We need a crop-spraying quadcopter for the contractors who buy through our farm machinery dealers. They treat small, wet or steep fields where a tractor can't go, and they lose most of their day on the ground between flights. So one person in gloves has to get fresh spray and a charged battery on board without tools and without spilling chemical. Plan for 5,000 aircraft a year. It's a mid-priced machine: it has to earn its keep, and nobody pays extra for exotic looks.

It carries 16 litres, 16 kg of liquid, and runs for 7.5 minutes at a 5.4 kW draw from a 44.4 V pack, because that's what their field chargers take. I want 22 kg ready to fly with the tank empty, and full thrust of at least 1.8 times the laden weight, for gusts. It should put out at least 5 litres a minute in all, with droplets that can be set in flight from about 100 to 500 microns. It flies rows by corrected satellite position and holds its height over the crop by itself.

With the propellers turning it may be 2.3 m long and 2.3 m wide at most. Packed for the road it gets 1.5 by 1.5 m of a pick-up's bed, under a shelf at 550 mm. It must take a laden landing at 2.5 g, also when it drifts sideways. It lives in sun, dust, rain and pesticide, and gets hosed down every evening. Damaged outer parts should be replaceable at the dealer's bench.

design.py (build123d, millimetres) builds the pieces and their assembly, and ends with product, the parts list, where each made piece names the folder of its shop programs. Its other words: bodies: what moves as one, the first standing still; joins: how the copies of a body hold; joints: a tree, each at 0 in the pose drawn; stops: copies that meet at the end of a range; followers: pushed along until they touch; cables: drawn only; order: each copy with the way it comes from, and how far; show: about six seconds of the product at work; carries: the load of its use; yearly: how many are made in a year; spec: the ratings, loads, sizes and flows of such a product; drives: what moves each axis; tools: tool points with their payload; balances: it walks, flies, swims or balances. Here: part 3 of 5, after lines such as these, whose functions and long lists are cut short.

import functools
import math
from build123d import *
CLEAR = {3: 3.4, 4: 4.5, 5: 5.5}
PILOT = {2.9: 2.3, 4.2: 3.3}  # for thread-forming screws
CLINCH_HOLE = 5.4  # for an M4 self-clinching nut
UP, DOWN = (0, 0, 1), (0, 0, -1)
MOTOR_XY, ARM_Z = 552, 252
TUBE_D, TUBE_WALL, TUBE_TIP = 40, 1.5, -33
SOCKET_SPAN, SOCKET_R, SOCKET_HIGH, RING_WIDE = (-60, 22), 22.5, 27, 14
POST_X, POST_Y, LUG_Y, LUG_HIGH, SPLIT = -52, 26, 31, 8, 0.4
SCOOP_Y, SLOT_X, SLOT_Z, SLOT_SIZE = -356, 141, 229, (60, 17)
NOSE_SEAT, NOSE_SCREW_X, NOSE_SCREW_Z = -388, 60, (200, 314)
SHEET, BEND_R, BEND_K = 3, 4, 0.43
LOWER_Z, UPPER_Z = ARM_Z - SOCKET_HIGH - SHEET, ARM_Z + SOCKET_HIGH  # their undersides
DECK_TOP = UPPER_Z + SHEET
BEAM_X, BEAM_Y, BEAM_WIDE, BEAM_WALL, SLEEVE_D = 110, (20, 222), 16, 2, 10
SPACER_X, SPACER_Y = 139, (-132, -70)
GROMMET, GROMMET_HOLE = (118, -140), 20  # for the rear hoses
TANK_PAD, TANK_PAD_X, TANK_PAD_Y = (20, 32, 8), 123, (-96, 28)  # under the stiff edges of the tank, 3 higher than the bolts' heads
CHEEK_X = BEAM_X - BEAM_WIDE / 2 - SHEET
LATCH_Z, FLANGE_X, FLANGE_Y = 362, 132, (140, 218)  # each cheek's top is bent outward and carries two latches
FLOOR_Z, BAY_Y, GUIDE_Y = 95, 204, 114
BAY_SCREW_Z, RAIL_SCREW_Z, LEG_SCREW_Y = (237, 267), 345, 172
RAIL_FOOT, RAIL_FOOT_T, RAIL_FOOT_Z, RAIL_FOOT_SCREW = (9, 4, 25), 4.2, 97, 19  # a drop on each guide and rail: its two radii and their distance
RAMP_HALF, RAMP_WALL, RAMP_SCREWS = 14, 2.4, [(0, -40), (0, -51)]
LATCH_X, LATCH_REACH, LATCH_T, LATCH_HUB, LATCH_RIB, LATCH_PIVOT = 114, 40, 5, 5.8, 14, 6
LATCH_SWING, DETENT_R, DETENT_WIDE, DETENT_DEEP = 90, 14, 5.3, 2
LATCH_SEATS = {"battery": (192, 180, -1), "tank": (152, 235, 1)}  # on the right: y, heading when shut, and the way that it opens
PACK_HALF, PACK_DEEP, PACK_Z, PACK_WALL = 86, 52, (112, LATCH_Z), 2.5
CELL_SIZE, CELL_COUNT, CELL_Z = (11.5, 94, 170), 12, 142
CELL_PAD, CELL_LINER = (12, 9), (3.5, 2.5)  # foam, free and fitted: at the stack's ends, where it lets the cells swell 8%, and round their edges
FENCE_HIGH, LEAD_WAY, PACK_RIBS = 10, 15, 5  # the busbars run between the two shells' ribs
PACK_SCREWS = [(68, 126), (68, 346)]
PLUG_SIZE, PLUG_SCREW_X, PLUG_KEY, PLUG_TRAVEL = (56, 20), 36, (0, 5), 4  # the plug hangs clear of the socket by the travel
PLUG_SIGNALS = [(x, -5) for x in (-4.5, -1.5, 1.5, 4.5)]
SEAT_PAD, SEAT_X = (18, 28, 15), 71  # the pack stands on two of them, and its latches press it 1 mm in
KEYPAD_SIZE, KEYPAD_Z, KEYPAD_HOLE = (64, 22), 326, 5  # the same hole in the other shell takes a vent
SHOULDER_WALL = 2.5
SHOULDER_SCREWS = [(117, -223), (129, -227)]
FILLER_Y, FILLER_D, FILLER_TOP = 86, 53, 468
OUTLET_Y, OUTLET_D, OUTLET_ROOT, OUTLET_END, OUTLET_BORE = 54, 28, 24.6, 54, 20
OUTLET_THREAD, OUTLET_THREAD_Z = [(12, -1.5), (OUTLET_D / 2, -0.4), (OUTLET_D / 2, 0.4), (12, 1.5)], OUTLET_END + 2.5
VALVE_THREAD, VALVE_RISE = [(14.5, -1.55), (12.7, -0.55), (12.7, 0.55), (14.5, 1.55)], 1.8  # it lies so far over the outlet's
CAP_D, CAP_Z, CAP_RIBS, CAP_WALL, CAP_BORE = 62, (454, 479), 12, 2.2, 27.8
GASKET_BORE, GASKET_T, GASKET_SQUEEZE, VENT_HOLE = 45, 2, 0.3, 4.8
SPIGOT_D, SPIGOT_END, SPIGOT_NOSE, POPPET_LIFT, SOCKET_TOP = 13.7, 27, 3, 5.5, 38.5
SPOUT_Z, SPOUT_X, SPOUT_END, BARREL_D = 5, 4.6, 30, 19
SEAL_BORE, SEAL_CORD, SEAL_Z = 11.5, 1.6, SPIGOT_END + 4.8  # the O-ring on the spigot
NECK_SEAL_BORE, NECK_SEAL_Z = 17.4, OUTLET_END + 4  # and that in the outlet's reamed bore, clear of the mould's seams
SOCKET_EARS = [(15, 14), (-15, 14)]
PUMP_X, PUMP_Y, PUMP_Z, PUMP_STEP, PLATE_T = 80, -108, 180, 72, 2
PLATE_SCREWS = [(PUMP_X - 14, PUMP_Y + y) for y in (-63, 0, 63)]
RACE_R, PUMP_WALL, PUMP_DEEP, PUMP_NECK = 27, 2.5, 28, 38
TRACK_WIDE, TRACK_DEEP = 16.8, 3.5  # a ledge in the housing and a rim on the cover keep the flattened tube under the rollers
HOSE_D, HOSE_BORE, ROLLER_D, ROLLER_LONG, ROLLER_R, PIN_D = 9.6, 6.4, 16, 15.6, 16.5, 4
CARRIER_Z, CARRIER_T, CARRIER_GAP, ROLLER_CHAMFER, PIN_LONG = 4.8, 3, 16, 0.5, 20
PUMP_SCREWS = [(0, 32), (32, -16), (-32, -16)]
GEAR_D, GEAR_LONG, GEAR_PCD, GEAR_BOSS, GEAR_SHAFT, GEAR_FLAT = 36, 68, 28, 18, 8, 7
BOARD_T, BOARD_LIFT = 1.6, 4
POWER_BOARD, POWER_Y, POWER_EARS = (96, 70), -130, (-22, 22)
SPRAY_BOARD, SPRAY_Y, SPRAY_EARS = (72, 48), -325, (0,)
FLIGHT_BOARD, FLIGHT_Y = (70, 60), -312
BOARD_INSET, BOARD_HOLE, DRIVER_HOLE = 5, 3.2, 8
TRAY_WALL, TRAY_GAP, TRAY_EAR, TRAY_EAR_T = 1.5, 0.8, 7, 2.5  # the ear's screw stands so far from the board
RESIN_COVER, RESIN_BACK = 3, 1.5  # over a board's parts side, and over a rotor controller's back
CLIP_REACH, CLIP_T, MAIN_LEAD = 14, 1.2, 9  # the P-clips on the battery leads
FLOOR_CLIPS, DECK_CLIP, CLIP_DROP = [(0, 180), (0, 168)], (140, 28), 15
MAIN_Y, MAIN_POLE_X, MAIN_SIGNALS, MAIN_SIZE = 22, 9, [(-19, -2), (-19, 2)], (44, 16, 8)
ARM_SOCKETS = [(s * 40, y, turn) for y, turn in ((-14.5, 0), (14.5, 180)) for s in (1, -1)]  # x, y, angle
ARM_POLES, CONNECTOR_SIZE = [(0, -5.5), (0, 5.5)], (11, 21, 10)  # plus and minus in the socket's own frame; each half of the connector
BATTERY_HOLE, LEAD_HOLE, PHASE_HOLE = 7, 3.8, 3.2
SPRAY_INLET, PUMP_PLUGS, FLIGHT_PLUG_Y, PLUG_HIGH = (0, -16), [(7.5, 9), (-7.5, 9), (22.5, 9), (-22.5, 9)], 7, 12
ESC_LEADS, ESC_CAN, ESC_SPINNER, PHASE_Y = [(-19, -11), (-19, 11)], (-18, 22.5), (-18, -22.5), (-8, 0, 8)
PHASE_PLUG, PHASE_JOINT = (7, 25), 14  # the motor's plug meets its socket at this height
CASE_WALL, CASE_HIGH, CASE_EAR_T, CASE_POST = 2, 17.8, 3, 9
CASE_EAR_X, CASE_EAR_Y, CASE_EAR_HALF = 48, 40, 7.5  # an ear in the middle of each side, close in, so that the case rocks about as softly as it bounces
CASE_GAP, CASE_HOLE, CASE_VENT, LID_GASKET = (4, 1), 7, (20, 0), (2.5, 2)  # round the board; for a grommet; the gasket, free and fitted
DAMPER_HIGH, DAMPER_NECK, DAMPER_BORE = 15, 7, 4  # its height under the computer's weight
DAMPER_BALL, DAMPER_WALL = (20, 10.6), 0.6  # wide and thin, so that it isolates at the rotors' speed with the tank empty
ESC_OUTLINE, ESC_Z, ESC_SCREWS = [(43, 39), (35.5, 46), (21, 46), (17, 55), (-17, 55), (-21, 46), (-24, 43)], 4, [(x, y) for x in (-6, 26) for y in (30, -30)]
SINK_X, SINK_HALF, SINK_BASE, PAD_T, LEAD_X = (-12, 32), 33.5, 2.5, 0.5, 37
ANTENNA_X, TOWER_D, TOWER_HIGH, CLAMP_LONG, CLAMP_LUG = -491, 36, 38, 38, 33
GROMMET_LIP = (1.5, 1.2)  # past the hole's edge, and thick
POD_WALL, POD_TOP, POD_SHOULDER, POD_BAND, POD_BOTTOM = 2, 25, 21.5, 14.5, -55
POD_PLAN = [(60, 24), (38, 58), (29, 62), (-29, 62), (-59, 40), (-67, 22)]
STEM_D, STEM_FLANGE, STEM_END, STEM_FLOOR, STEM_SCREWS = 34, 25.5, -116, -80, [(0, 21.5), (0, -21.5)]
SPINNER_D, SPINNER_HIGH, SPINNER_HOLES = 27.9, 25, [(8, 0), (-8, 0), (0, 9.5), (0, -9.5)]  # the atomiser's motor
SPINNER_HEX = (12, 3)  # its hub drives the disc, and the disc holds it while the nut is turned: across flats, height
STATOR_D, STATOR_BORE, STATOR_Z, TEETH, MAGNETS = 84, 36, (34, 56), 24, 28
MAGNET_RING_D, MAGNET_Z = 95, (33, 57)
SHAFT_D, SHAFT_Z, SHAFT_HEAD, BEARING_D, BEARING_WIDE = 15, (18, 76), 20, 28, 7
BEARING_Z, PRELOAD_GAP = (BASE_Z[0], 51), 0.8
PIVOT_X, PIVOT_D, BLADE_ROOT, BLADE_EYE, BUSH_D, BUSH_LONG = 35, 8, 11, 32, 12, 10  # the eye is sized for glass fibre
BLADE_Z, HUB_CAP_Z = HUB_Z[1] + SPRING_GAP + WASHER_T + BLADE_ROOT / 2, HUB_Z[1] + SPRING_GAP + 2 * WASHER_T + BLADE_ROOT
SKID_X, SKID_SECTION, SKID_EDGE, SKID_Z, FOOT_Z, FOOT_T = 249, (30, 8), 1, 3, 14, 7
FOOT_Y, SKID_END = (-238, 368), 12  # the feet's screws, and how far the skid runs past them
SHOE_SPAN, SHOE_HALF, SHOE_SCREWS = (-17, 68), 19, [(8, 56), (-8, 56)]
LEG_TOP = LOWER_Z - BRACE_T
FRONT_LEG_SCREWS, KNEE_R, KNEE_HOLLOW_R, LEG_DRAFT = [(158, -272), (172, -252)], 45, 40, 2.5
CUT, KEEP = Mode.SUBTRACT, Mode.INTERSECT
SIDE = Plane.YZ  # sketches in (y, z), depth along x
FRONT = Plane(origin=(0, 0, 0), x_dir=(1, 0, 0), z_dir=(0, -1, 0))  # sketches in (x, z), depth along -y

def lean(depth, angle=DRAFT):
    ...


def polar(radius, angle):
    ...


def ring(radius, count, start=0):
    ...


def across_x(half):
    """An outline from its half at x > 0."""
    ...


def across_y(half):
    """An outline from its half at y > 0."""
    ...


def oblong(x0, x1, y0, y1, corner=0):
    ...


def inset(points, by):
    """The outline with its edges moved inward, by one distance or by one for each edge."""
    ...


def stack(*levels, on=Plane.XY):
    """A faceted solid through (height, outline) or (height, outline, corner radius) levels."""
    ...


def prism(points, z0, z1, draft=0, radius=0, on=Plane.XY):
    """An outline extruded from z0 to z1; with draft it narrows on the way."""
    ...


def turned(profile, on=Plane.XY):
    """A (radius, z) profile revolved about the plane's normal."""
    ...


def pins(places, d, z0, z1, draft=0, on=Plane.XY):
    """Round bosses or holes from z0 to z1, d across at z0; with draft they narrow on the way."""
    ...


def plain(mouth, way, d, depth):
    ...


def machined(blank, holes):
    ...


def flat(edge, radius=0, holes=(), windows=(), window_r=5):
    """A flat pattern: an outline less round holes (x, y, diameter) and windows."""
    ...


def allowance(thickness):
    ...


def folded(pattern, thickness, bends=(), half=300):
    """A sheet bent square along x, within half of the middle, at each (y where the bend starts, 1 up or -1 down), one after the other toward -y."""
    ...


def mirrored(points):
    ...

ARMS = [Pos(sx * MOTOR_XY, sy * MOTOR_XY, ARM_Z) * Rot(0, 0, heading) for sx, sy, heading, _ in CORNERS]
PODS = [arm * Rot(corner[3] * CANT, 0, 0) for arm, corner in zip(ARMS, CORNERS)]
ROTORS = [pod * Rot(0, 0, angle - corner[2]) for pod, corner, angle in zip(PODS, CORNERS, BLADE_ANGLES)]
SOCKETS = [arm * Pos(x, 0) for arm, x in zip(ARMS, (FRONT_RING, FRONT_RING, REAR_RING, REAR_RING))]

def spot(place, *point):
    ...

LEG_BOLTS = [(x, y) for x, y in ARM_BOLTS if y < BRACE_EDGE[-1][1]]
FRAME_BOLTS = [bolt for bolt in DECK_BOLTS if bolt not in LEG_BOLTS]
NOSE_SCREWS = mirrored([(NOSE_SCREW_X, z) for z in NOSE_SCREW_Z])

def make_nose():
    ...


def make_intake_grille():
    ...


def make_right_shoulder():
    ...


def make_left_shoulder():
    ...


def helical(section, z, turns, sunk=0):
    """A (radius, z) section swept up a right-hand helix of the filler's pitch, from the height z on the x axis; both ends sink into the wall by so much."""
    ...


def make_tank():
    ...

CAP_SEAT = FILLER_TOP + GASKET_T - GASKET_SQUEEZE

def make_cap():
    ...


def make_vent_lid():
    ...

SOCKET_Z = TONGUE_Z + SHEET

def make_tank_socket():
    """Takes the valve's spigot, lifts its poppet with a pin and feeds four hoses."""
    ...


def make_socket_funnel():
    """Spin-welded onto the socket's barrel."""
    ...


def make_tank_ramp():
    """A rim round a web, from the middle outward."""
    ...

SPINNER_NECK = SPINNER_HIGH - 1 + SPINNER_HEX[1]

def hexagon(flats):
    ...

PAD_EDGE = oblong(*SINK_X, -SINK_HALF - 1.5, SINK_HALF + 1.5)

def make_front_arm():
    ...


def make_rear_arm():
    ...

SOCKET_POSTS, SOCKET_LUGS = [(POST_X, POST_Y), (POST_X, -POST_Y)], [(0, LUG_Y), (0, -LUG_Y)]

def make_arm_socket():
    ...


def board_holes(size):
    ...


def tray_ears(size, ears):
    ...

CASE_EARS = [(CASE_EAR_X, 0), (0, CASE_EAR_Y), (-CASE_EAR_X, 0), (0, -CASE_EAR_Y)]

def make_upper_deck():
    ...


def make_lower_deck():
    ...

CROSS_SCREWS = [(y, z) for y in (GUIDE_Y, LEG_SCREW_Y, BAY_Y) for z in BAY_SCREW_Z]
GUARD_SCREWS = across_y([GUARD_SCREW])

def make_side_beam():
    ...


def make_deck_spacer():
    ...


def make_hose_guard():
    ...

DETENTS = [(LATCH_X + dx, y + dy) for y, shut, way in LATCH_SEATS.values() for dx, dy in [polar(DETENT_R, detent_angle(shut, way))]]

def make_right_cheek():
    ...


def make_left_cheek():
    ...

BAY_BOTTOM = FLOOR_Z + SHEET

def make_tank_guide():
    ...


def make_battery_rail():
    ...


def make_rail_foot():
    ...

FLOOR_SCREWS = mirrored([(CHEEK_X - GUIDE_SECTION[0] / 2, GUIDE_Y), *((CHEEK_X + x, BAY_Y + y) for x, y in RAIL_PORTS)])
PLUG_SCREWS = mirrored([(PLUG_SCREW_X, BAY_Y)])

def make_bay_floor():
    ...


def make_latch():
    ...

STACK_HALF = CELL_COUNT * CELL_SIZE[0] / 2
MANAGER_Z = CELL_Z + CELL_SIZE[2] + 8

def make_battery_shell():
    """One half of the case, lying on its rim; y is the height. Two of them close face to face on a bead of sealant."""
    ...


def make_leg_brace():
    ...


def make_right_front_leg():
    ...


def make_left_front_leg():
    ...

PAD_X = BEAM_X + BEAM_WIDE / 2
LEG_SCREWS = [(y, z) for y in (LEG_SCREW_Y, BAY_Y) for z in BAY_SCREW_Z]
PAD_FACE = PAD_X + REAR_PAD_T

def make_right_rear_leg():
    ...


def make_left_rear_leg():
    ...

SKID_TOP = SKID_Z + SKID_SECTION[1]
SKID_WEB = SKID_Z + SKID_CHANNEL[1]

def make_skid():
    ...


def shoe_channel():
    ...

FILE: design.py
def make_shoe():
    with BuildPart() as shoe:
        add(stack((0, oblong(-SHOE_HALF, SHOE_HALF, *SHOE_SPAN, 2.5)), (FOOT_Z - 3, inset(oblong(-SHOE_HALF, SHOE_HALF, *SHOE_SPAN, 2.5), 0.3)), (FOOT_Z, inset(oblong(-SHOE_HALF, SHOE_HALF, *SHOE_SPAN, 2.5), 1.6))))
        add(shoe_channel(), mode=CUT)
        add(pins([(0, 0)], CLEAR[5], SKID_TOP, FOOT_Z) + pins(SHOE_SCREWS, CLEAR[4], SKID_TOP, FOOT_Z), mode=CUT)
    return shoe.part


# ---------------------------------------------------------------- pumps: z along the shaft from the plate's outer face, the ports toward -y

PLATE_DROP = LOWER_Z - PUMP_Z
PLATE_BEND = BEND_R  # the flange lies on the deck; y = 0 is the plate's inner face
GEAR_SCREWS = ring(GEAR_PCD / 2, 4, 45)

def pump_plate_flat():
    axis, half = PLATE_BEND - allowance(PLATE_T) - (PLATE_DROP - PLATE_T - BEND_R), PUMP_STEP / 2 + 34
    holes = [(y - PUMP_Y, PUMP_X - x, CLEAR[4]) for x, y in PLATE_SCREWS]
    holes += [(s * PUMP_STEP / 2 + x, axis + y, d) for s in (1, -1) for x, y, d in [(0, 0, GEAR_BOSS + 0.2), *((x, y, CLEAR[3]) for x, y in GEAR_SCREWS)]]
    return flat(across_x([(half, 21), (half, axis), (half - 14, axis - 24)]), 4, holes)


def make_pump_plate():
    return folded(pump_plate_flat(), PLATE_T, [(PLATE_BEND, -1)])


PORT_X, HOSE_Z = RACE_R - HOSE_D / 2, CARRIER_Z + CARRIER_T + CARRIER_GAP / 2


def pump_outline(grown):
    with BuildSketch() as outline:
        Circle(RACE_R + grown)
        with Locations((0, -(PUMP_NECK + grown) / 2)):
            Rectangle(2 * (RACE_R + grown), PUMP_NECK + grown)
    return outline.sketch


def pump_ports():
    return [prism(across_x([(3.6, HOSE_Z - 3.6), (4, PUMP_DEEP + 1)]), PUMP_NECK - 1, PUMP_NECK + PUMP_WALL + 2, on=FRONT).moved(Pos(s * PORT_X, 0)) for s in (1, -1)]


def make_pump_housing():
    ledge = HOSE_Z - TRACK_WIDE / 2
    with BuildPart() as housing:
        extrude(pump_outline(PUMP_WALL + 0.6), PUMP_DEEP, taper=0.6)
        add(pins(PUMP_SCREWS, 7.4, 0, PUMP_DEEP, 0.6))
        extrude(pump_outline(0.8), ledge - PUMP_WALL, taper=1, mode=CUT)  # the ledge is cored out from behind
        extrude(pump_outline(PUMP_WALL - TRACK_DEEP).moved(Pos(0, 0, ledge)), -ledge, taper=1)
        extrude(pump_outline(0.15).moved(Pos(0, 0, PUMP_DEEP)), ledge - PUMP_DEEP, taper=0.6, mode=CUT)  # the race
        extrude(pump_outline(-TRACK_DEEP).moved(Pos(0, 0, ledge)), PUMP_WALL - ledge, taper=1, mode=CUT)
        add(pump_ports(), mode=CUT)
        add(pins(PUMP_SCREWS, PILOT[2.9], PUMP_DEEP, PUMP_DEEP - 12, 0.5) + pins(PUMP_SCREWS, 3.6, 0, 12, 1), mode=CUT)
        add(pins([(0, 0)], GEAR_BOSS + 0.2, 0, PUMP_WALL) + pins(GEAR_SCREWS, CLEAR[3], 0, PUMP_WALL), mode=CUT)
    return housing.part


def make_pump_cover():
    inner, tip = RACE_R - TRACK_DEEP, HOSE_Z + TRACK_WIDE / 2 - PUMP_DEEP
    with BuildPart() as cover:
        with BuildSketch():
            add(pump_outline(PUMP_WALL + 0.3))
            with Locations(*PUMP_SCREWS):
                Circle(3.8)
                Circle(1.6, mode=CUT)
        extrude(amount=PUMP_WALL)
        add(turned([(15, PUMP_WALL), (17, PUMP_WALL), (16.7, PUMP_WALL + 1.2), (15.3, PUMP_WALL + 1.2)]))
        add(turned([(5.4, 0), (7, 0), (6.9, -0.9), (5.5, -0.9)]))  # keeps the rotor on its shaft
        add(turned([(inner, 0), (inner + PUMP_WALL, 0), (inner + PUMP_WALL - 0.1, tip), (inner + 0.1, tip)]))  # the track's outer side
        for s in (1, -1):  # tongues that close the ports over the hose tails
            add(prism(oblong(s * PORT_X - 3.6, s * PORT_X + 3.6, -PUMP_NECK - PUMP_WALL - 0.2, -PUMP_NECK - 0.3), 0, HOSE_Z + 3.6 - PUMP_DEEP, 1))
    return cover.part


ROLLERS = ring(ROLLER_R, 3, 90)
CARRIER_MID = CARRIER_T + CARRIER_GAP / 2


def make_roller_carrier():
    with BuildPart() as carrier:
        with BuildSketch():
            Circle(9)
            with PolarLocations(ROLLER_R / 2, 3, 90):
                SlotCenterToCenter(ROLLER_R, 11)
        extrude(amount=CARRIER_T)
        add(pins([(0, 0)], 14, CARRIER_T, CARRIER_MID, 1))
        with BuildSketch():
            Circle(GEAR_SHAFT / 2 + 0.05)
            with Locations((0, GEAR_FLAT + 0.05)):
                Rectangle(GEAR_SHAFT, GEAR_SHAFT, mode=CUT)  # driven by the shaft's flat
        extrude(amount=CARRIER_MID, taper=-0.6, mode=CUT)
        add(pins(ROLLERS, PIN_D - 0.03, CARRIER_MID - PIN_LONG / 2 - 0.1, CARRIER_T), mode=CUT)  # blind, so that no pin can walk out
    return carrier.part


def make_roller():
    with BuildPart() as roller:
        Cylinder(ROLLER_D / 2, ROLLER_LONG)
        chamfer(roller.edges().filter_by(GeomType.CIRCLE), ROLLER_CHAMFER)
        Hole(PIN_D / 2 + 0.05)
    return roller.part


# ---------------------------------------------------------------- boards and the flight computer's case

def board(edge, screws, *leads):
    """A bare board with its fixing holes, and those of heavy leads as (places, diameter)."""
    return folded(flat(edge, 0, [(x, y, d) for places, d in ((screws, BOARD_HOLE), *leads) for x, y in places]), BOARD_T)


def board_edge(size):
    return oblong(-size[0] / 2, size[0] / 2, -size[1] / 2, size[1] / 2, 2)


def box_edge(long, wide):
    return oblong(-long / 2, long / 2, -wide / 2, wide / 2)


ESC_EDGE = across_y(ESC_OUTLINE)
PHASE_PADS, MAIN_PADS = [(LEAD_X, y) for y in PHASE_Y], mirrored([(MAIN_POLE_X, MAIN_Y)])
ARM_FRAMES = [Pos(x, y) * Rot(0, 0, turn) for x, y, turn in ARM_SOCKETS]
ARM_PADS = [spot(frame, *pole, 0)[:2] for frame in ARM_FRAMES for pole in ARM_POLES]  # plus and minus in turn


def make_rotor_controller():
    return board(ESC_EDGE, ESC_SCREWS, (ESC_LEADS, LEAD_HOLE), (PHASE_PADS, PHASE_HOLE))


def make_power_board():
    return board(board_edge(POWER_BOARD), board_holes(POWER_BOARD), (MAIN_PADS, BATTERY_HOLE), (ARM_PADS, LEAD_HOLE))


def make_spray_board():
    return board(board_edge(SPRAY_BOARD), board_holes(SPRAY_BOARD))


def make_flight_board():
    return board(board_edge(FLIGHT_BOARD), board_holes(FLIGHT_BOARD))


RESIN_TOP = BOARD_LIFT + BOARD_T + RESIN_COVER


def tray_room(size, top):
    return prism(inset(box_edge(*size), -TRAY_GAP - lean(top - TRAY_WALL, 1)), top, TRAY_WALL, 1, radius=2)


def tray_posts(size):
    return pins(board_holes(size), 4.6, TRAY_WALL, BOARD_LIFT, 1) + pins(board_holes(size), BOARD_HOLE - 0.15, BOARD_LIFT, BOARD_LIFT + BOARD_T + 1, 1)


def tray(size, ears):
    """The board lies on four posts and is potted in it."""
    high = RESIN_TOP + 1
    with BuildPart() as piece:
        add(prism(inset(box_edge(*size), -TRAY_GAP - TRAY_WALL - 0.3), 0, high, 1, radius=3.5))
        add([prism(oblong(0, x * (1 + 4.5 / abs(x)), y - 4.5, y + 4.5), 0, TRAY_EAR_T, radius=3) for x, y in tray_ears(size, ears)])
        add([tray_room(size, high), *pins(tray_ears(size, ears), CLEAR[3], 0, TRAY_EAR_T)], mode=CUT)
        add(tray_posts(size))
    return piece.part


def make_power_tray():
    return tray(POWER_BOARD, POWER_EARS)


def make_spray_tray():
    return tray(SPRAY_BOARD, SPRAY_EARS)


CASE_ROOM = box_edge(*(size + 2 * gap for size, gap in zip(FLIGHT_BOARD, CASE_GAP)))
CASE_SCREWS, CASE_LEAD_Z = board_holes(FLIGHT_BOARD), CASE_POST + BOARD_T + 2
CASE_SIDE = FLIGHT_BOARD[0] / 2 + CASE_GAP[0] + CASE_WALL + 0.6 - lean(CASE_POST - 1, 1)
CASE_HOLES = [plain((s * CASE_SIDE, y, CASE_LEAD_Z), (-s, 0, 0), CASE_HOLE, 3) for s, y in ((1, FLIGHT_PLUG_Y), (-1, FLIGHT_PLUG_Y), (-1, -FLIGHT_PLUG_Y))]
LID_Z, LID_EDGE = CASE_HIGH + LID_GASKET[1], inset(CASE_ROOM, -CASE_WALL - 0.3)


def computer_case_blank():
    with BuildPart() as case:
        add(prism(inset(CASE_ROOM, -CASE_WALL - 0.6), 0, CASE_HIGH, 1, radius=4))
        for x, y in ((CASE_EAR_X, 0), (0, CASE_EAR_Y)):
            add(prism(box_edge(2 * (x + CASE_EAR_HALF), 2 * (y + CASE_EAR_HALF)), 0, CASE_EAR_T, radius=3))
        add(prism(inset(CASE_ROOM, -0.3), CASE_HIGH, CASE_WALL, 1, radius=2), mode=CUT)
        add(pins(CASE_SCREWS, 6.8, CASE_WALL, CASE_POST, 1))
        add(pins(CASE_SCREWS, PILOT[2.9], CASE_POST, 1.2, 0.5) + pins(CASE_EARS, DAMPER_NECK, 0, CASE_EAR_T), mode=CUT)
    return case.part


def make_computer_case():
    return machined(computer_case_blank(), CASE_HOLES)


def computer_gasket_flat():
    return flat(LID_EDGE, 4, windows=[inset(CASE_ROOM, 1.5)], window_r=2)


def make_computer_gasket():
    return folded(computer_gasket_flat(), LID_GASKET[0])


def make_computer_lid():
    well = CASE_POST + BOARD_T - LID_Z
    with BuildPart() as lid:
        add(prism(LID_EDGE, 0, CASE_WALL, radius=4))
        add(pins(CASE_SCREWS, 7, 0, well, 1))  # they hold the board down and set the gasket's squeeze
        add(pins(CASE_SCREWS, 3.2, CASE_WALL, well, -0.6) + pins([CASE_VENT], 4, 0, CASE_WALL), mode=CUT)  # the barometer breathes through a membrane
    return lid.part


# ---------------------------------------------------------------- bought parts

def socket_head(profile, top, key, deep):
    with BuildPart() as screw:
        add(turned(profile))
        with BuildSketch(Plane.XY.offset(top)):
            RegularPolygon(key / 2, 6, major_radius=False)
        extrude(amount=-deep, mode=CUT)
    return screw.part


def shank(d, length):
    return [(0, -length), (0.38 * d, -length), (d / 2, 0.12 * d - length), (d / 2, 0)]


@functools.cache
def make_cap_screw(d, length):  # ISO 4762
    head, key = {3: (5.5, 2.5), 4: (7, 3), 5: (8.5, 4)}[d]
    return socket_head([*shank(d, length), (head / 2, 0), (head / 2, 0.9 * d), (0.45 * head, d), (0, d)], d, key, 0.55 * d)


@functools.cache
def make_button_screw(d, length):  # ISO 7380
    head, key, high = {3: (5.7, 2, 1.65), 4: (7.6, 2.5, 2.2), 5: (9.5, 3, 2.75)}[d]
    return socket_head([*shank(d, length), (head / 2, 0), (head / 2, 0.15 * high), (0.45 * head, 0.4 * high), (0.36 * head, 0.75 * high), (0.22 * head, high), (0, high)], high, key, 0.6 * high)


@functools.cache
def make_tapping_screw(d, length):
    head, high = 1.9 * d, 0.83 * d
    with BuildPart() as screw:
        add(turned([(0, -length), (0.1 * d, -length), (d / 2, 0.8 * d - length), (d / 2, 0), (head / 2, 0), (head / 2, 0.58 * high), (0.33 * head, high), (0, high)]))
        with Locations((0, 0, high)):
            Box(d, 0.22 * d, high, mode=CUT)
            Box(0.22 * d, d, high, mode=CUT)
    return screw.part


def make_shoulder_screw(d, long, thread, reach, head, high, key, relief):
    neck = 0.38 * thread
    return socket_head([*shank(thread, reach)[:3], (thread / 2, -relief), (neck, -relief), (neck, 0), (d / 2, 0), (d / 2, long), (head / 2, long), (head / 2, long + high - 0.5), (head / 2 - 0.5, long + high), (0, long + high)], long + high, key, 0.6 * high)


@functools.cache
def make_lock_nut(d):  # ISO 10511
    flats, hexagon, high = {3: (5.5, 2.4, 4), 4: (7, 3.2, 5), 5: (8, 4.7, 6.2), 6: (10, 5.2, 7)}[d]
    with BuildPart() as nut:
        with BuildSketch():
            RegularPolygon(flats / 2, 6, major_radius=False)
        extrude(amount=hexagon)
        add(turned([(0, hexagon), (0.47 * flats, hexagon), (0.4 * flats, high), (0, high)]))
        Hole(d / 2)
    return nut.part


def make_ring(bore, d, high):
    with BuildPart() as washer:
        add(turned(oblong(bore / 2, d / 2, 0, high)))
    return washer.part


def make_outer_ring():
    r, high = BEARING_D / 2, BEARING_WIDE
    with BuildPart() as race:
        add(turned([(9.8, 0), (r - 0.3, 0), (r, 0.3), (r, high - 0.3), (r - 0.3, high), (9.8, high)]))
    return race.part


def make_pad(size):
    wide, long, high = size
    with BuildPart() as pad:
        add(prism(oblong(-wide / 2, wide / 2, -long / 2, long / 2), 0, high, radius=2))
    return pad.part


def make_roller_pin():
    with BuildPart() as pin:
        Cylinder(PIN_D / 2, PIN_LONG, align=(Align.CENTER, Align.CENTER, Align.MIN))
        chamfer(pin.edges().filter_by(GeomType.CIRCLE), 0.4)
    return pin.part


EXTERNAL_CIRCLIP_T = 1  # ring thickness
EXTERNAL_CIRCLIP_LUG = 3.6  # height of the lugs, across the ring
EXTERNAL_CIRCLIP_B = 2.2  # ring's width opposite the gap
EXTERNAL_CIRCLIP_HOLE = 1.7  # plier holes
EXTERNAL_CIRCLIP_WIDE = 3.4  # width of a lug, along the ring
EXTERNAL_CIRCLIP_GROOVE = 14.3  # groove diameter
EXTERNAL_CIRCLIP_GAP = 3.3  # gap between the lugs, fitted


def make_external_circlip_ring():
    inner = EXTERNAL_CIRCLIP_GROOVE / 2  # it sits on the groove's floor
    across = EXTERNAL_CIRCLIP_GAP / 2 + EXTERNAL_CIRCLIP_WIDE / 2  # from the middle to a plier hole
    with BuildPart() as ring:
        with BuildSketch() as flat:
            with Locations((0, 0.2 * EXTERNAL_CIRCLIP_B)):
                Circle(inner + 0.8 * EXTERNAL_CIRCLIP_B)  # off centre: the ring thins towards its lugs
            with Locations((-across, -0.6 * inner), (across, -0.6 * inner)):
                Rectangle(EXTERNAL_CIRCLIP_WIDE, inner + EXTERNAL_CIRCLIP_LUG, align=(Align.CENTER, Align.MAX))
            Circle(inner + EXTERNAL_CIRCLIP_LUG, mode=Mode.INTERSECT)
            Circle(inner, mode=Mode.SUBTRACT)
            Rectangle(EXTERNAL_CIRCLIP_GAP, inner + 2 * EXTERNAL_CIRCLIP_LUG, align=(Align.CENTER, Align.MAX), mode=Mode.SUBTRACT)
            fillet(flat.vertices(), 0.15 * EXTERNAL_CIRCLIP_B)
            down = math.sqrt((inner + EXTERNAL_CIRCLIP_LUG - EXTERNAL_CIRCLIP_HOLE) ** 2 - across**2)
            with Locations((-across, -down), (across, -down)):
                Circle(EXTERNAL_CIRCLIP_HOLE / 2, mode=Mode.SUBTRACT)  # for the pliers
        extrude(amount=EXTERNAL_CIRCLIP_T)
    return ring.part


def make_stator():
    z0, z1 = STATOR_Z
    with BuildPart() as stator:
        with BuildSketch(Plane.XY.offset(z0)):
            Circle(STATOR_D / 2)
            Circle(STATOR_D / 2 - 2, mode=CUT)
            with PolarLocations(STATOR_D / 2 - 1, TEETH, 180 / TEETH):
                Rectangle(4, 2, mode=CUT)
            Circle(26)
            with PolarLocations(33, TEETH):
                Rectangle(15, 4)
            Circle(STATOR_BORE / 2, mode=CUT)
        extrude(amount=z1 - z0)
        with PolarLocations(0, TEETH):
            add(stack((30, oblong(-3.3, 3.3, z0 - 3.5, z1 + 3.5, 2)), (39.5, oblong(-4.6, 4.6, z0 - 4, z1 + 4, 2.5)), on=SIDE))  # coils
        with Locations((LEAD_X, 0)):  # the plug, moulded to the windings' ends
            add(prism(box_edge(*PHASE_PLUG), PHASE_JOINT, z0 - 2.5, radius=3))
            add(pins(PHASE_POLES, PHASE_HOLE + 0.6, PHASE_JOINT, ESC_Z + 3))
    return stator.part


def make_magnet_ring():
    z0, z1 = MAGNET_Z
    with BuildPart() as rotor:
        with BuildSketch(Plane.XY.offset(z0)):
            Circle(MAGNET_RING_D / 2)
            Circle(MAGNET_RING_D / 2 - 2.5, mode=CUT)
            with PolarLocations(STATOR_D / 2 + 2, MAGNETS):
                Rectangle(3, 7.5)
        extrude(amount=z1 - z0)
    return rotor.part


def make_spinner_base():
    with BuildPart() as base:
        add(turned([(2.3, 0), (12.8, 0), (12.8, 3.5), (4.4, 3.5), (4.4, 5), (10, 5), (11, 7), (11, 19), (10, 21.5), (2.3, 21.5)]))
        add(pins(SPINNER_HOLES, 3, 0, 3.5), mode=CUT)
    return base.part


def make_spinner_bell():
    r, high = SPINNER_D / 2, SPINNER_HIGH
    with BuildPart() as bell:
        add(turned([(0, 0.5), (2.2, 0.5), (2.2, high - 2.5), (11.25, high - 2.5), (11.25, 4), (r, 4), (r, high - 1.6), (r - 0.6, high - 1), (3, high - 1), (3, high + 13.4), (2.4, high + 14), (0, high + 14)]))
        add(prism(hexagon(SPINNER_HEX[0]), high - 1, SPINNER_NECK))
    return bell.part


def make_gear_motor():
    r = GEAR_D / 2
    with BuildPart() as motor:
        add(turned([(0, -GEAR_LONG), (r - 2, -GEAR_LONG), (r - 0.5, 1.5 - GEAR_LONG), (r - 0.5, -33), (r, -33), (r, 0), (GEAR_BOSS / 2, 0), (GEAR_BOSS / 2, 2.5), (4.1, 2.5), (4.1, -7), (0, -7)]))
        add(pins(GEAR_SCREWS, 3, 0, -7), mode=CUT)
        add(prism(oblong(-6, 6, 8, 14), -GEAR_LONG, -GEAR_LONG - 3))  # socket
    return motor.part


def make_gear_shaft():
    with BuildPart() as shaft:
        add(turned([(0, -7), (GEAR_SHAFT / 2, -7), (GEAR_SHAFT / 2, 24.6), (GEAR_SHAFT / 2 - 0.4, 25), (0, 25)]))
        add(prism(oblong(-5, 5, GEAR_FLAT - GEAR_SHAFT / 2, 5), PLATE_T + CARRIER_Z, 26), mode=CUT)
    return shaft.part


TAIL_Y = -PUMP_NECK - 0.15


def make_pump_tube():
    with BuildPart() as tube:
        with BuildLine() as path:
            end = TAIL_Y + 2
            Line((PORT_X, end), (PORT_X, 0))
            ThreePointArc((PORT_X, 0), (0, PORT_X), (-PORT_X, 0))
            Line((-PORT_X, 0), (-PORT_X, end))
        with BuildSketch(Plane(origin=(PORT_X, end, 0), z_dir=(0, 1, 0))):
            Circle(HOSE_D / 2 - 0.1)
            Circle(HOSE_BORE / 2, mode=CUT)
        sweep(path=path.line)
    return tube.part


def make_hose_tail():
    r = HOSE_BORE / 2
    with BuildPart() as tail:
        add(turned([(2.2, -14), (r - 0.4, -14), (r + 0.4, -11), (r, -11), (r, -2), (4.6, -2), (4.6, -0.2), (3.55, -0.2), (3.55, 3), (4.6, 3), (4.6, 4.8), (3, 4.8), (3, 11), (3.5, 11), (2.8, 17), (2.2, 17)]))
    return tail.part


def make_tank_valve():
    r, z, spigot, sieve = OUTLET_D / 2 + 0.3, OUTLET_END - 0.2, SPIGOT_D / 2, OUTLET_BORE / 2 - 0.15
    with BuildPart() as valve:
        add(turned([(4, SPIGOT_END), (spigot - 2, SPIGOT_END), (spigot, SPIGOT_END + SPIGOT_NOSE), (spigot, z - 4), (r + 3, z - 4), (r + 3, z + 11), (r, z + 11),
                    (r, z), (sieve, z), (sieve, z + 8), (sieve - 1.2, z + 10), (sieve - 1.2, z + 26), (sieve - 2.4, z + 26), (sieve - 2.4, z), (4, z)]))
        add(helical(VALVE_THREAD, OUTLET_THREAD_Z + VALVE_RISE, 1))
        add([turned(oblong(bore / 2, sieve + 0.1, at - 1.1, at + 1.1)) for bore, at in ((SEAL_BORE, SEAL_Z), (NECK_SEAL_BORE, NECK_SEAL_Z))], mode=CUT)
    return valve.part


def make_o_ring(bore):
    with BuildPart() as seal:
        Torus((bore + SEAL_CORD) / 2, SEAL_CORD / 2)
    return seal.part


def make_bush(hole, long, barb=0):
    """A split bushing: it springs out against a bore, or snaps behind a deck with its barb."""
    r = hole / 2
    grip = [(r - 0.05, 0), (r - 0.05, SHEET + 0.3), (r + barb, SHEET + 0.3)] if barb else [(r + 0.25, 0), (r + 0.25, long - 1)]
    with BuildPart() as bush:
        add(turned([(r - 0.4, -1.2), (r + 1.4, -1.2), (r + 1.4, 0), *grip, (r - 0.4, long), (r - 1.1, long), (r - 1.1, -0.4)]))
        add(prism(oblong(0, r + 2, -2, 2), -2, long), mode=CUT)
    return bush.part


def make_grommet(hole, wall, bore):
    r, (lip, thick) = hole / 2, GROMMET_LIP
    with BuildPart() as grommet:
        add(turned([(bore / 2, thick), (r + lip, thick), (r + lip, 0), (r, 0), (r, -wall), (r + 0.8, -wall), (r - 0.4, -wall - thick), (bore / 2, -wall - thick)]))
    return grommet.part


def make_wave_washer(bore, d, thick, high):
    wave = (high - thick) / 2

    def crest(radius):
        return Edge.make_spline([(*polar(radius, a), wave + wave * math.cos(math.radians(3 * a))) for a in range(0, 360, 10)], periodic=True)

    with BuildPart() as washer:
        extrude(Face.make_surface_from_curves(crest(bore / 2), crest(d / 2)), thick, UP)
    return washer.part


def make_clinch_nut():
    with BuildPart() as nut:
        add(turned([(2, -0.9), (CLINCH_HOLE / 2, -0.9), (CLINCH_HOLE / 2, 0), (3.95, 0), (3.95, 2), (2, 2)]))
    return nut.part


def make_flange_nut():  # DIN 6923
    with BuildPart() as nut:
        with BuildSketch():
            RegularPolygon(4, 6, major_radius=False)
        extrude(amount=5)
        add(turned([(0, 0), (5.9, 0), (5.9, 1), (4, 1.8), (0, 1.8)]))
        Hole(2.5)
    return nut.part


CLIP_RISE = CLIP_T + MAIN_LEAD / 2


def make_cable_clip():
    loop = [(CLIP_REACH, CLIP_RISE)]
    with BuildPart() as clip:
        add(prism(oblong(-4.5, CLIP_REACH - 1, -4.5, 4.5), 0, CLIP_T))
        add(pins(loop, 2 * CLIP_RISE, -4.5, 4.5, on=FRONT))
        add(pins(loop, MAIN_LEAD - 0.1, -4.5, 4.5, on=FRONT) + pins([(0, 0)], CLEAR[3], 0, CLIP_T), mode=CUT)
    return clip.part


CONNECTOR_KEY, MAIN_KEY, MAIN_POLES = [(2.5, 0)], [(18, 3)], mirrored([(MAIN_POLE_X, 0)])


def make_power_socket(size, poles, key, hole):
    *plan, high = size
    with BuildPart() as socket:
        add(prism(box_edge(*plan), 0, high, radius=1.5))
        add(pins(poles, hole - 0.2, 0, -BOARD_T - 1))
        add(pins(poles, hole + 0.7, high, 2) + pins(key, 2.2, high, 2), mode=CUT)
    return socket.part


def make_power_plug(size, poles, key, hole, tall):
    *plan, high = size
    with BuildPart() as plug:
        add(prism(box_edge(*plan), high, high + tall, radius=1.5))
        add(pins(poles, hole + 0.73, high, 2.5) + pins(key, 2, high, 2.5))
    return plug.part


PHASE_POLES = [(0, y) for y in PHASE_Y]


def tray_resin(size, sockets=()):
    """Poured round a board in its tray, up the sides of its sockets."""
    with BuildPart() as resin:
        add(tray_room(size, RESIN_TOP))
        add(tray_posts(size), mode=CUT)
        add([prism(board_edge(size), BOARD_LIFT, BOARD_LIFT + BOARD_T), *(socket.moved(Pos(0, 0, BOARD_LIFT + BOARD_T)) for socket in sockets)], mode=CUT)
    return resin.part


def make_power_resin():
    sockets = [prism(box_edge(*CONNECTOR_SIZE[:2]), 0, 10, radius=1.5).moved(frame) for frame in ARM_FRAMES] + [prism(box_edge(*MAIN_SIZE[:2]), 0, 10, radius=1.5).moved(Pos(0, MAIN_Y))]
    legs = pins(ARM_PADS, LEAD_HOLE, 0, -BOARD_T - 1) + pins(MAIN_PADS, BATTERY_HOLE, 0, -BOARD_T - 1)
    return tray_resin(POWER_BOARD, sockets + legs)


def make_spray_resin():
    return tray_resin(SPRAY_BOARD)


def make_controller_resin():
    """Cast round the board in an open mould, which keeps the seats of the heat sink and the screws free."""
    top = BOARD_T + RESIN_COVER
    with BuildPart() as resin:
        add(prism(inset(ESC_EDGE, -TRAY_GAP), -RESIN_BACK, top))
        add([prism(ESC_EDGE, 0, BOARD_T), prism(inset(PAD_EDGE, -0.3), 0, -RESIN_BACK), *pins(ESC_SCREWS, 7, BOARD_T, top), *pins(PHASE_PADS, PHASE_HOLE, BOARD_T, BOARD_T + 1)], mode=CUT)
        add(prism(box_edge(*PHASE_PLUG), 0, -RESIN_BACK, radius=1.5).moved(Pos(LEAD_X, 0)), mode=CUT)
        add([pins([(y, BOARD_T + 2.8)], 5.5, x + 2, x - 10, on=SIDE)[0] for x, y in ESC_LEADS], mode=CUT)
    return resin.part


def make_vent_valve():
    r = VENT_HOLE / 2 + 0.1
    with BuildPart() as valve:
        add(turned([(1.5, 1), (4, 1), (4, 0), (r, 0), (r, -4), (0.6, -9), (0.1, -9), (1.5, -4)]))
    return valve.part


def make_cell_pad():
    with BuildPart() as pad:
        add(prism(oblong(0, CELL_PAD[0], -CELL_SIZE[1] / 2, CELL_SIZE[1] / 2), 0, CELL_SIZE[2]))
    return pad.part


def make_cell_liner():
    """Folded round one edge of the stack."""
    thick, side, high = CELL_LINER[0], CELL_SIZE[1] / 2, CELL_SIZE[2]
    with BuildPart() as liner:
        add(prism(oblong(side - FENCE_HIGH, side + thick, -thick, high + thick), -STACK_HALF, STACK_HALF, on=SIDE))
        add(prism(oblong(0, side, 0, high), -STACK_HALF, STACK_HALF, on=SIDE), mode=CUT)
    return liner.part


def make_keypad():
    long, wide = KEYPAD_SIZE
    with BuildPart() as keypad:
        add(prism(oblong(-long / 2, long / 2, -wide / 2, wide / 2), 0, 0.8, radius=3))
        add(pins([(long / 2 - 12, 0)], 14, 0.8, 1.4, 40) + pins([(7 * k - long / 2 + 9, 0) for k in range(4)], 3, 0.8, 1.1))
    return keypad.part


def make_vent_membrane():
    with BuildPart() as membrane:
        Cylinder(6, 0.3, align=(Align.CENTER, Align.CENTER, Align.MIN))
    return membrane.part


def make_antenna_element(d, high):
    with BuildPart() as element:
        add(turned([(0, -8), (3, -8), (3, 0), (TOWER_D / 2 - 0.3, 0), (TOWER_D / 2 - 0.3, 1.5), (d / 2, 1.5), (d / 2, high), (0, high)]))
    return element.part


def make_module(size):
    long, wide, high = size
    with BuildPart() as module:
        add(prism(oblong(-long / 2, long / 2, -wide / 2, wide / 2), 0, high, radius=5))
        add(prism(oblong(-long / 2 - 11, long / 2 + 11, -7, 7), 0, 3, radius=4))
        add(pins(mirrored([(long / 2 + 6, 0)]), CLEAR[3], 0, 3), mode=CUT)
    return module.part


def make_damper():
    r, high = DAMPER_NECK / 2, DAMPER_HIGH
    half = [(0, -SHEET - 2), (r, -SHEET - 2), (r + 0.8, -SHEET), (r, -SHEET), (r, 0), (6, 0), (6, 1.2), (4.2, 1.2)]
    with BuildPart() as damper:
        add(turned([*half, *((x, high - z) for x, z in half[::-1])]))
        for wall, mode in ((0, Mode.ADD), (DAMPER_WALL, CUT)):
            with BuildSketch(Plane.XZ):
                with Locations((0, high / 2)):
                    SlotOverall(*(size - 2 * wall for size in DAMPER_BALL))
                split(bisect_by=Plane.YZ)
            revolve(axis=Axis.Z, mode=mode)
        Hole(DAMPER_BORE / 2)
    return damper.part


def make_cell():
    thick, wide, high = CELL_SIZE
    with BuildPart() as cell:
        add(prism(oblong(-thick / 2, thick / 2, -wide / 2, wide / 2), 0, high, radius=2))
        for y in (-20, 20):
            add(prism(oblong(-0.5, 0.5, y - 9, y + 9), high, high + 8))  # tabs
    return cell.part


def make_battery_manager():
    with BuildPart() as module:
        add(prism(oblong(-STACK_HALF, STACK_HALF, -34, 34), 0, 2.4))
        add(prism(oblong(-45, 45, -26, 26), 2.4, 12, radius=3))
    return module.part


def make_battery_plug():
    long, wide = PLUG_SIZE
    with BuildPart() as plug:
        add(prism(oblong(0.3 - long / 2, long / 2 - 0.3, 0.05 - wide / 2, wide / 2 - 0.05), -2, 22))
        for z0, z1 in ((-2, 0), (PACK_WALL + 0.3, PACK_WALL + 2.3)):
            add(prism(oblong(-long / 2 - 3, long / 2 + 3, -wide / 2 - 2, wide / 2 + 2), z0, z1))
        add([prism(oblong(x - 8.1, x + 8.1, -1.1, 1.1), -2, 17) for x in (-14, 14)] + pins([PLUG_KEY], 5.2, -2, 21) + pins(PLUG_SIGNALS, 1.1, -2, 12), mode=CUT)
    return plug.part


def make_battery_socket():
    long, wide = PLUG_SIZE
    high = PACK_Z[0] - 2 - PLUG_TRAVEL - BAY_BOTTOM
    with BuildPart() as socket:
        add(prism(oblong(-long / 2 - 2, long / 2 + 2, -wide / 2 - 2, wide / 2 + 2), 0, high, radius=2))
        add(prism(oblong(-PLUG_SCREW_X - 6, PLUG_SCREW_X + 6, -7, 7), 0, 3, radius=3))
        add(prism(oblong(-long / 2 + 2, long / 2 - 2, -wide / 2 - 8, -wide / 2 - 2.6), 0, 2 * CLIP_RISE - 0.8, radius=1))  # where its leads are moulded in
        add(prism(oblong(-long / 2 + 2, long / 2 - 2, -wide / 2 - 4, 0), 0, high))
        add([prism(oblong(x - 8, x + 8, -1, 1), high, high + 19) for x in (-14, 14)] + pins(PLUG_SIGNALS, 1, high, high + 13))  # blades and signal pins
        add(pins([PLUG_KEY], 5, high, high + 23))  # stops a pack that is the wrong way round before the blades touch
        add(pins(mirrored([(PLUG_SCREW_X, 0)]), CLEAR[4], 0, 3), mode=CUT)
    return socket.part


BALL_PLUNGER_D, BALL_PLUNGER_L, BALL_PLUNGER_NOSE, BALL_PLUNGER_S = 5, 12, 3, 0.9  # thread, length, ball, stroke


def make_ball_plunger_body():
    r = BALL_PLUNGER_NOSE / 2
    lip = 0.12 * r
    mouth = math.sqrt(r * r - (r - BALL_PLUNGER_S - lip) ** 2) + 0.02
    with BuildPart() as body:
        with Locations((0, 0, -BALL_PLUNGER_L / 2)):
            Cylinder(BALL_PLUNGER_D / 2, BALL_PLUNGER_L)
        chamfer(body.edges().filter_by(GeomType.CIRCLE), 0.08 * BALL_PLUNGER_D)
        add(pins([(0, 0)], 2 * mouth, -lip, 0) + pins([(0, 0)], 2 * r + 0.1, -lip - 0.6 * BALL_PLUNGER_L, -lip), mode=CUT)  # the ball's lip; room for the spring
        with Locations((0, 0, -BALL_PLUNGER_L)):
            Box(2 * BALL_PLUNGER_D, 0.8, 1.8, mode=CUT)
    return body.part


def make_ball_plunger_ball():
    with BuildPart() as ball:
        with Locations((0, 0, BALL_PLUNGER_S - BALL_PLUNGER_NOSE / 2)):
            Sphere(BALL_PLUNGER_NOSE / 2)
    return ball.part


# ---------------------------------------------------------------- where the copies stand

HERE, FLIP, TURN = [Location()], Rot(180, 0, 0), Rot(0, 0, 180)
SIDES = (1, -1)


def put(piece, places):
    return [place * piece for place in places]


def on(frames, *places):
    return [frame * place for frame in frames for place in places]


def level(points, z, turn=Location()):
    return [Pos(x, y, z) * turn for x, y in points]


def aimed(point, way):
    """The place of a screw whose head bears at the point and whose shank goes that way."""
    return Plane(origin=point, z_dir=-Vector(way)).location


def handed(x, y, z=0):
    """A place on the right, and the same turned round on the left."""
    return [Pos(x, y, z), Pos(-x, y, z) * TURN]


BLADES = on(ROTORS, *(Rot(0, 0, turn) * Pos(PIVOT_X, 0, BLADE_Z) for turn in (0, 180)))
CW_BLADES, CCW_BLADES = BLADES[:2] + BLADES[6:], BLADES[2:6]

SPINNERS = on(PODS, Pos(0, 0, STEM_FLOOR) * FLIP)
BEARINGS = [Pos(0, 0, z) for z in BEARING_Z]
ANTENNAS = on(ARMS[2:], Pos(ANTENNA_X, 0))
CLAMP_SCREWS = [(0, CLAMP_LUG), (0, -CLAMP_LUG)]
PUMPS = [Plane(origin=(s * (PUMP_X + PLATE_T), PUMP_Y + dy, PUMP_Z), x_dir=(0, s, 0), z_dir=(s, 0, 0)).location for dy in (-PUMP_STEP / 2, PUMP_STEP / 2) for s in SIDES]
PACK_HALVES = [Pos(0, BAY_Y) * turn * FRONT.location for turn in (Location(), TURN)]
LATCH_NAMES = [f"{side} {unit} latch" for side in ("right", "left") for unit in LATCH_SEATS]
LATCHES = [Pos(s * LATCH_X, y, LATCH_Z) * Rot(0, 0, 90 + s * (shut - 90)) for s in SIDES for y, shut, _ in LATCH_SEATS.values()]
LATCH_WAYS = [s * way for s in SIDES for *_, way in LATCH_SEATS.values()]
PLUNGERS = level(mirrored(DETENTS), LATCH_Z + DETENT_DEEP - 0.1)
CHEEKS = [Plane(origin=(s * CHEEK_X, 0, 0), x_dir=(0, -s, 0), z_dir=(s, 0, 0)).location for s in SIDES]
PACK_FACES = on(PACK_HALVES, Pos(0, KEYPAD_Z, PACK_DEEP))
SHOES = [Pos(s * SKID_X, y) * turn for s in SIDES for y, turn in zip(FOOT_Y, (Location(), TURN))]
CASE = Pos(0, FLIGHT_Y, DECK_TOP + DAMPER_HIGH)
TANK_SOCKET = Pos(0, OUTLET_Y, SOCKET_Z)
BOARD_Z = LOWER_Z + SHEET + BOARD_LIFT
SPACERS = [Pos(s * SPACER_X, 0, ARM_Z) * turn for s, turn in zip(SIDES, (Location(), Rot(0, 180, 0)))]
GUARDS = on(SPACERS, SIDE.offset(BEAM_WIDE / 2).location)
LEG_SEATS = [aimed((s * PAD_FACE, y, z), (-s, 0, 0)) for s in SIDES for y, z in LEG_SCREWS]
RAIL_FEET = on(handed(CHEEK_X, GUIDE_Y) + handed(CHEEK_X, BAY_Y), Pos(0, 0, RAIL_FOOT_Z) * SIDE.location)
CLIPS = [Pos(x, y, BAY_BOTTOM) * turn for (x, y), turn in zip(FLOOR_CLIPS, (Location(), TURN))] + on(handed(*DECK_CLIP, LOWER_Z - CLIP_DROP), Rot(0, 180, 0))
POWER_TRAY, SPRAY_TRAY = (Pos(0, y, LOWER_Z + SHEET) for y in (POWER_Y, SPRAY_Y))
POWER_PLUGS, MAIN_PLUG = on([Pos(0, POWER_Y, BOARD_Z + BOARD_T)], *ARM_FRAMES), Pos(0, POWER_Y + MAIN_Y, BOARD_Z + BOARD_T)
CONTROLLERS = on(PODS, Pos(0, 0, ESC_Z) * FLIP)
LENS_Y = POD_PLAN[2][1] - POD_WALL - 0.4

if __name__ == "__main__":
    assembly = Compound(children=[
        *put(make_lower_deck(), [Pos(0, 0, LOWER_Z)]),  # Lower deck
        *put(make_bush(GROMMET_HOLE, 6, 0.5), level(mirrored([GROMMET]), LOWER_Z + SHEET, FLIP)),  # Grommet
        *put(make_upper_deck(), [Pos(0, 0, UPPER_Z)]),  # Upper deck
        *put(make_side_beam(), [Pos(BEAM_X, 0, ARM_Z), Pos(-BEAM_X, 0, ARM_Z) * Rot(0, 180, 0)]),  # Side beam
        *put(make_deck_spacer(), SPACERS),  # Deck spacer
        *put(make_hose_guard(), GUARDS),  # Hose guard
        *put(make_button_screw(3, 6), on(GUARDS, *level(GUARD_SCREWS, SHEET))),  # Guard screw
        *put(make_ring(5.3, SLEEVE_D, BEAM_WIDE - BEAM_WALL), [aimed((s * PAD_X, y, z), (s, 0, 0)) for s in SIDES for y, z in CROSS_SCREWS]),  # Beam sleeve
        *put(make_cap_screw(5, 70), level(FRAME_BOLTS, DECK_TOP)),  # Deck bolt
        *put(make_cap_screw(5, 75), level(LEG_BOLTS, DECK_TOP)),  # Leg bolt
        *put(make_lock_nut(5), level(FRAME_BOLTS, LOWER_Z, FLIP) + level(LEG_BOLTS, LEG_TOP, FLIP)),  # Deck nut
        *put(make_arm_socket(), on(SOCKETS, Location(), FLIP)),  # Arm socket
        *put(make_cap_screw(4, 25), on(SOCKETS, *level(SOCKET_LUGS, LUG_HIGH))),  # Socket screw
        *put(make_lock_nut(4), on(SOCKETS, *level(SOCKET_LUGS, -LUG_HIGH, FLIP))),  # Socket nut
        *put(make_front_arm(), [ARMS[0] * FLIP, ARMS[1]]),  # Front arm
        *put(make_rear_arm(), [ARMS[2], ARMS[3] * FLIP]),  # Rear arm
        *put(make_bush(TUBE_D - 2 * TUBE_WALL, 8), on(SOCKETS, SIDE.offset(SOCKET_SPAN[0]).location)),  # Arm bush
        *put(make_nose(), HERE),  # Nose
        *put(make_intake_grille(), [Pos(s * SLOT_X, SCOOP_Y, SLOT_Z) * FRONT.location for s in SIDES]),  # Intake grille
        *put(make_tapping_screw(4.2, 16), [aimed((x, NOSE_SEAT + SHEET, z), (0, -1, 0)) for x, z in NOSE_SCREWS]),  # Nose screw
        *put(make_right_shoulder(), HERE),  # Right shoulder
        *put(make_left_shoulder(), HERE),  # Left shoulder
        *put(make_button_screw(3, 6), level(mirrored(SHOULDER_SCREWS), DECK_TOP + SHOULDER_WALL)),  # Shoulder screw
        *put(make_right_front_leg(), HERE),  # Right front leg
        *put(make_left_front_leg(), HERE),  # Left front leg
        *put(make_leg_brace(), [Pos(0, 0, LEG_TOP), Pos(0, 0, LOWER_Z) * Rot(0, 180, 0)]),  # Leg brace
        *put(make_button_screw(5, 12), level(mirrored(FRONT_LEG_SCREWS), LOWER_Z)),  # Front leg screw
        *put(make_right_rear_leg(), HERE),  # Right rear leg
        *put(make_left_rear_leg(), HERE),  # Left rear leg
        *put(make_ring(5.3, 10, 1), LEG_SEATS),  # Rear leg washer
        *put(make_button_screw(5, 35), on(LEG_SEATS, Pos(0, 0, 1))),  # Rear leg screw
        *put(make_flange_nut(), [aimed((s * CHEEK_X, LEG_SCREW_Y, z), (s, 0, 0)) for s in SIDES for z in BAY_SCREW_Z]),  # Rear leg nut
        *put(make_button_screw(5, 30), [aimed((s * PAD_X, GUIDE_Y, z), (-s, 0, 0)) for s in SIDES for z in BAY_SCREW_Z]),  # Guide screw
        *put(make_skid(), [Pos(s * SKID_X, 0) for s in SIDES]),  # Skid
        *put(make_shoe(), SHOES),  # Shoe
        *put(make_button_screw(4, 8), on(SHOES, *level(SHOE_SCREWS, FOOT_Z))),  # Shoe screw
        *put(make_button_screw(5, 14), on(SHOES, Pos(0, 0, SKID_WEB) * FLIP)),  # Foot screw
        *put(make_right_cheek(), CHEEKS[:1]),  # Right cheek
        *put(make_left_cheek(), CHEEKS[1:]),  # Left cheek
        *put(make_tank_guide(), handed(CHEEK_X, GUIDE_Y)),  # Tank guide
        *put(make_battery_rail(), handed(CHEEK_X, BAY_Y)),  # Battery rail
        *put(make_button_screw(5, 8), [aimed((s * (CHEEK_X + SHEET), BAY_Y, RAIL_SCREW_Z), (-s, 0, 0)) for s in SIDES]),  # Rail screw
        *put(make_bay_floor(), [Pos(0, 0, FLOOR_Z)]),  # Bay floor
        *put(make_cap_screw(4, 12), level(FLOOR_SCREWS, FLOOR_Z, FLIP)),  # Floor screw
        *put(make_rail_foot(), RAIL_FEET),  # Rail foot
        *put(make_button_screw(3, 8), on(RAIL_FEET, Pos(0, RAIL_FOOT_SCREW, RAIL_FOOT_T))),  # Rail foot screw
        *put(make_battery_socket(), [Pos(0, BAY_Y, BAY_BOTTOM)]),  # Battery socket
        *put(make_button_screw(4, 8), level(PLUG_SCREWS, BAY_BOTTOM + 3)),  # Battery socket screw
        *put(make_clinch_nut(), level(mirrored(PLATE_SCREWS), LOWER_Z + SHEET) + level(PLUG_SCREWS, FLOOR_Z, FLIP)),  # Clinch nut
        *put(make_cable_clip(), CLIPS),  # Cable clip
        *put(make_button_screw(3, 6), on(CLIPS[:2], Pos(0, 0, CLIP_T))),  # Floor clip screw
        *put(make_ring(3.2, 6, CLIP_DROP), on(CLIPS[2:], FLIP)),  # Clip spacer
        *put(make_button_screw(3, 20), on(CLIPS[2:], Pos(0, 0, CLIP_T))),  # Deck clip screw
        *put(make_latch(), LATCHES),  # Latch
        *put(make_ball_plunger_body(), PLUNGERS),  # Plunger sleeve
        *put(make_ball_plunger_ball(), PLUNGERS),  # Plunger ball
        *put(make_shoulder_screw(LATCH_PIVOT, 6, 5, 10, 10, 4.5, 3, 1.6), LATCHES),  # Latch pivot
        *put(make_lock_nut(5), on(LATCHES, Pos(0, 0, -SHEET) * FLIP)),  # Latch nut
        *put(make_pad(SEAT_PAD), level(mirrored([(SEAT_X, BAY_Y)]), BAY_BOTTOM)),  # Battery seat
        *put(make_battery_shell(), PACK_HALVES),  # Battery shell
        *put(make_tapping_screw(4.2, 16), on(PACK_HALVES, *level(PACK_SCREWS, 3))),  # Battery screw
        *put(make_cell(), [Pos((k - (CELL_COUNT - 1) / 2) * CELL_SIZE[0], BAY_Y, CELL_Z) for k in range(CELL_COUNT)]),  # Cell
        *put(make_cell_pad(), handed(STACK_HALF, BAY_Y, CELL_Z)),  # Cell pad
        *put(make_cell_liner(), handed(0, BAY_Y, CELL_Z)),  # Cell liner
        *put(make_keypad(), PACK_FACES[1:]),  # Battery keypad
        *put(make_vent_membrane(), [PACK_FACES[0], CASE * Pos(*CASE_VENT, LID_Z + CASE_WALL)]),  # Vent membrane
        *put(make_battery_manager(), [Pos(0, BAY_Y, MANAGER_Z)]),  # Battery manager
        *put(make_battery_plug(), [Pos(0, BAY_Y, PACK_Z[0])]),  # Battery plug
        *put(make_tank(), HERE),  # Tank
        *put(make_cap(), [Pos(0, FILLER_Y)]),  # Cap
        *put(make_vent_lid(), [Pos(0, FILLER_Y)]),  # Vent lid
        *put(make_vent_valve(), [Pos(0, FILLER_Y, CAP_SEAT + CAP_WALL)]),  # Vent valve
        *put(make_ring(GASKET_BORE, FILLER_D, GASKET_T), [Pos(0, FILLER_Y, CAP_SEAT - GASKET_T)]),  # Cap gasket
        *put(make_tank_valve(), [Pos(0, OUTLET_Y)]),  # Tank valve
        *put(make_o_ring(NECK_SEAL_BORE), [Pos(0, OUTLET_Y, NECK_SEAL_Z)]),  # Neck seal
        *put(make_o_ring(SEAL_BORE), [Pos(0, OUTLET_Y, SEAL_Z)]),  # Valve seal
        *put(make_pad(TANK_PAD), level(mirrored([(TANK_PAD_X, y) for y in TANK_PAD_Y]), DECK_TOP)),  # Tank pad
        *put(make_tank_ramp(), HERE),  # Tank ramp
        *put(make_tapping_screw(4.2, 13), level(RAMP_SCREWS, LOWER_Z + SHEET)),  # Ramp screw
        *put(make_tank_socket(), [TANK_SOCKET]),  # Tank socket
        *put(make_socket_funnel(), [Pos(0, OUTLET_Y, SOCKET_TOP)]),  # Socket funnel
        *put(make_button_screw(3, 8), on([TANK_SOCKET], *level(SOCKET_EARS, SPOUT_Z))),  # Tank socket screw
        *put(make_pump_plate(), [Pos(s * PUMP_X, PUMP_Y, LOWER_Z - PLATE_T) * Rot(0, 0, 90 * s) for s in SIDES]),  # Pump plate
        *put(make_button_screw(4, 8), level(mirrored(PLATE_SCREWS), LOWER_Z - PLATE_T, FLIP)),  # Pump plate screw
        *put(make_gear_motor(), on(PUMPS, Pos(0, 0, -PLATE_T))),  # Pump motor
        *put(make_gear_shaft(), on(PUMPS, Pos(0, 0, -PLATE_T))),  # Pump shaft
        *put(make_pump_housing(), PUMPS),  # Pump housing
        *put(make_button_screw(3, 10), on(PUMPS, *level(GEAR_SCREWS, PUMP_WALL))),  # Pump motor screw
        *put(make_roller_carrier(), on(PUMPS, Pos(0, 0, CARRIER_Z), Pos(0, 0, CARRIER_Z + 2 * CARRIER_MID) * Rot(0, 180, 0))),  # Roller carrier
        *put(make_roller_pin(), on(PUMPS, *level(ROLLERS, HOSE_Z - PIN_LONG / 2))),  # Roller pin
        *put(make_roller(), on(PUMPS, *level(ROLLERS, HOSE_Z))),  # Roller
        *put(make_pump_tube(), on(PUMPS, Pos(0, 0, HOSE_Z))),  # Pump tube
        *put(make_hose_tail(), on(PUMPS, *(Pos(s * PORT_X, TAIL_Y, HOSE_Z) * Rot(90, 0, 0) for s in SIDES))),  # Hose tail
        *put(make_pump_cover(), on(PUMPS, Pos(0, 0, PUMP_DEEP))),  # Pump cover
        *put(make_tapping_screw(2.9, 13), on(PUMPS, *level(PUMP_SCREWS, PUMP_DEEP + PUMP_WALL))),  # Pump cover screw
        *put(make_power_tray(), [POWER_TRAY]),  # Power tray
        *put(make_power_board(), [Pos(0, POWER_Y, BOARD_Z)]),  # Power board
        *put(make_power_resin(), [POWER_TRAY]),  # Power resin
        *put(make_power_socket(MAIN_SIZE, MAIN_POLES, MAIN_KEY, BATTERY_HOLE), [MAIN_PLUG]),  # Main power socket
        *put(make_power_plug(MAIN_SIZE, MAIN_POLES, MAIN_KEY, BATTERY_HOLE, MAIN_LEAD + 4), [MAIN_PLUG]),  # Main power plug
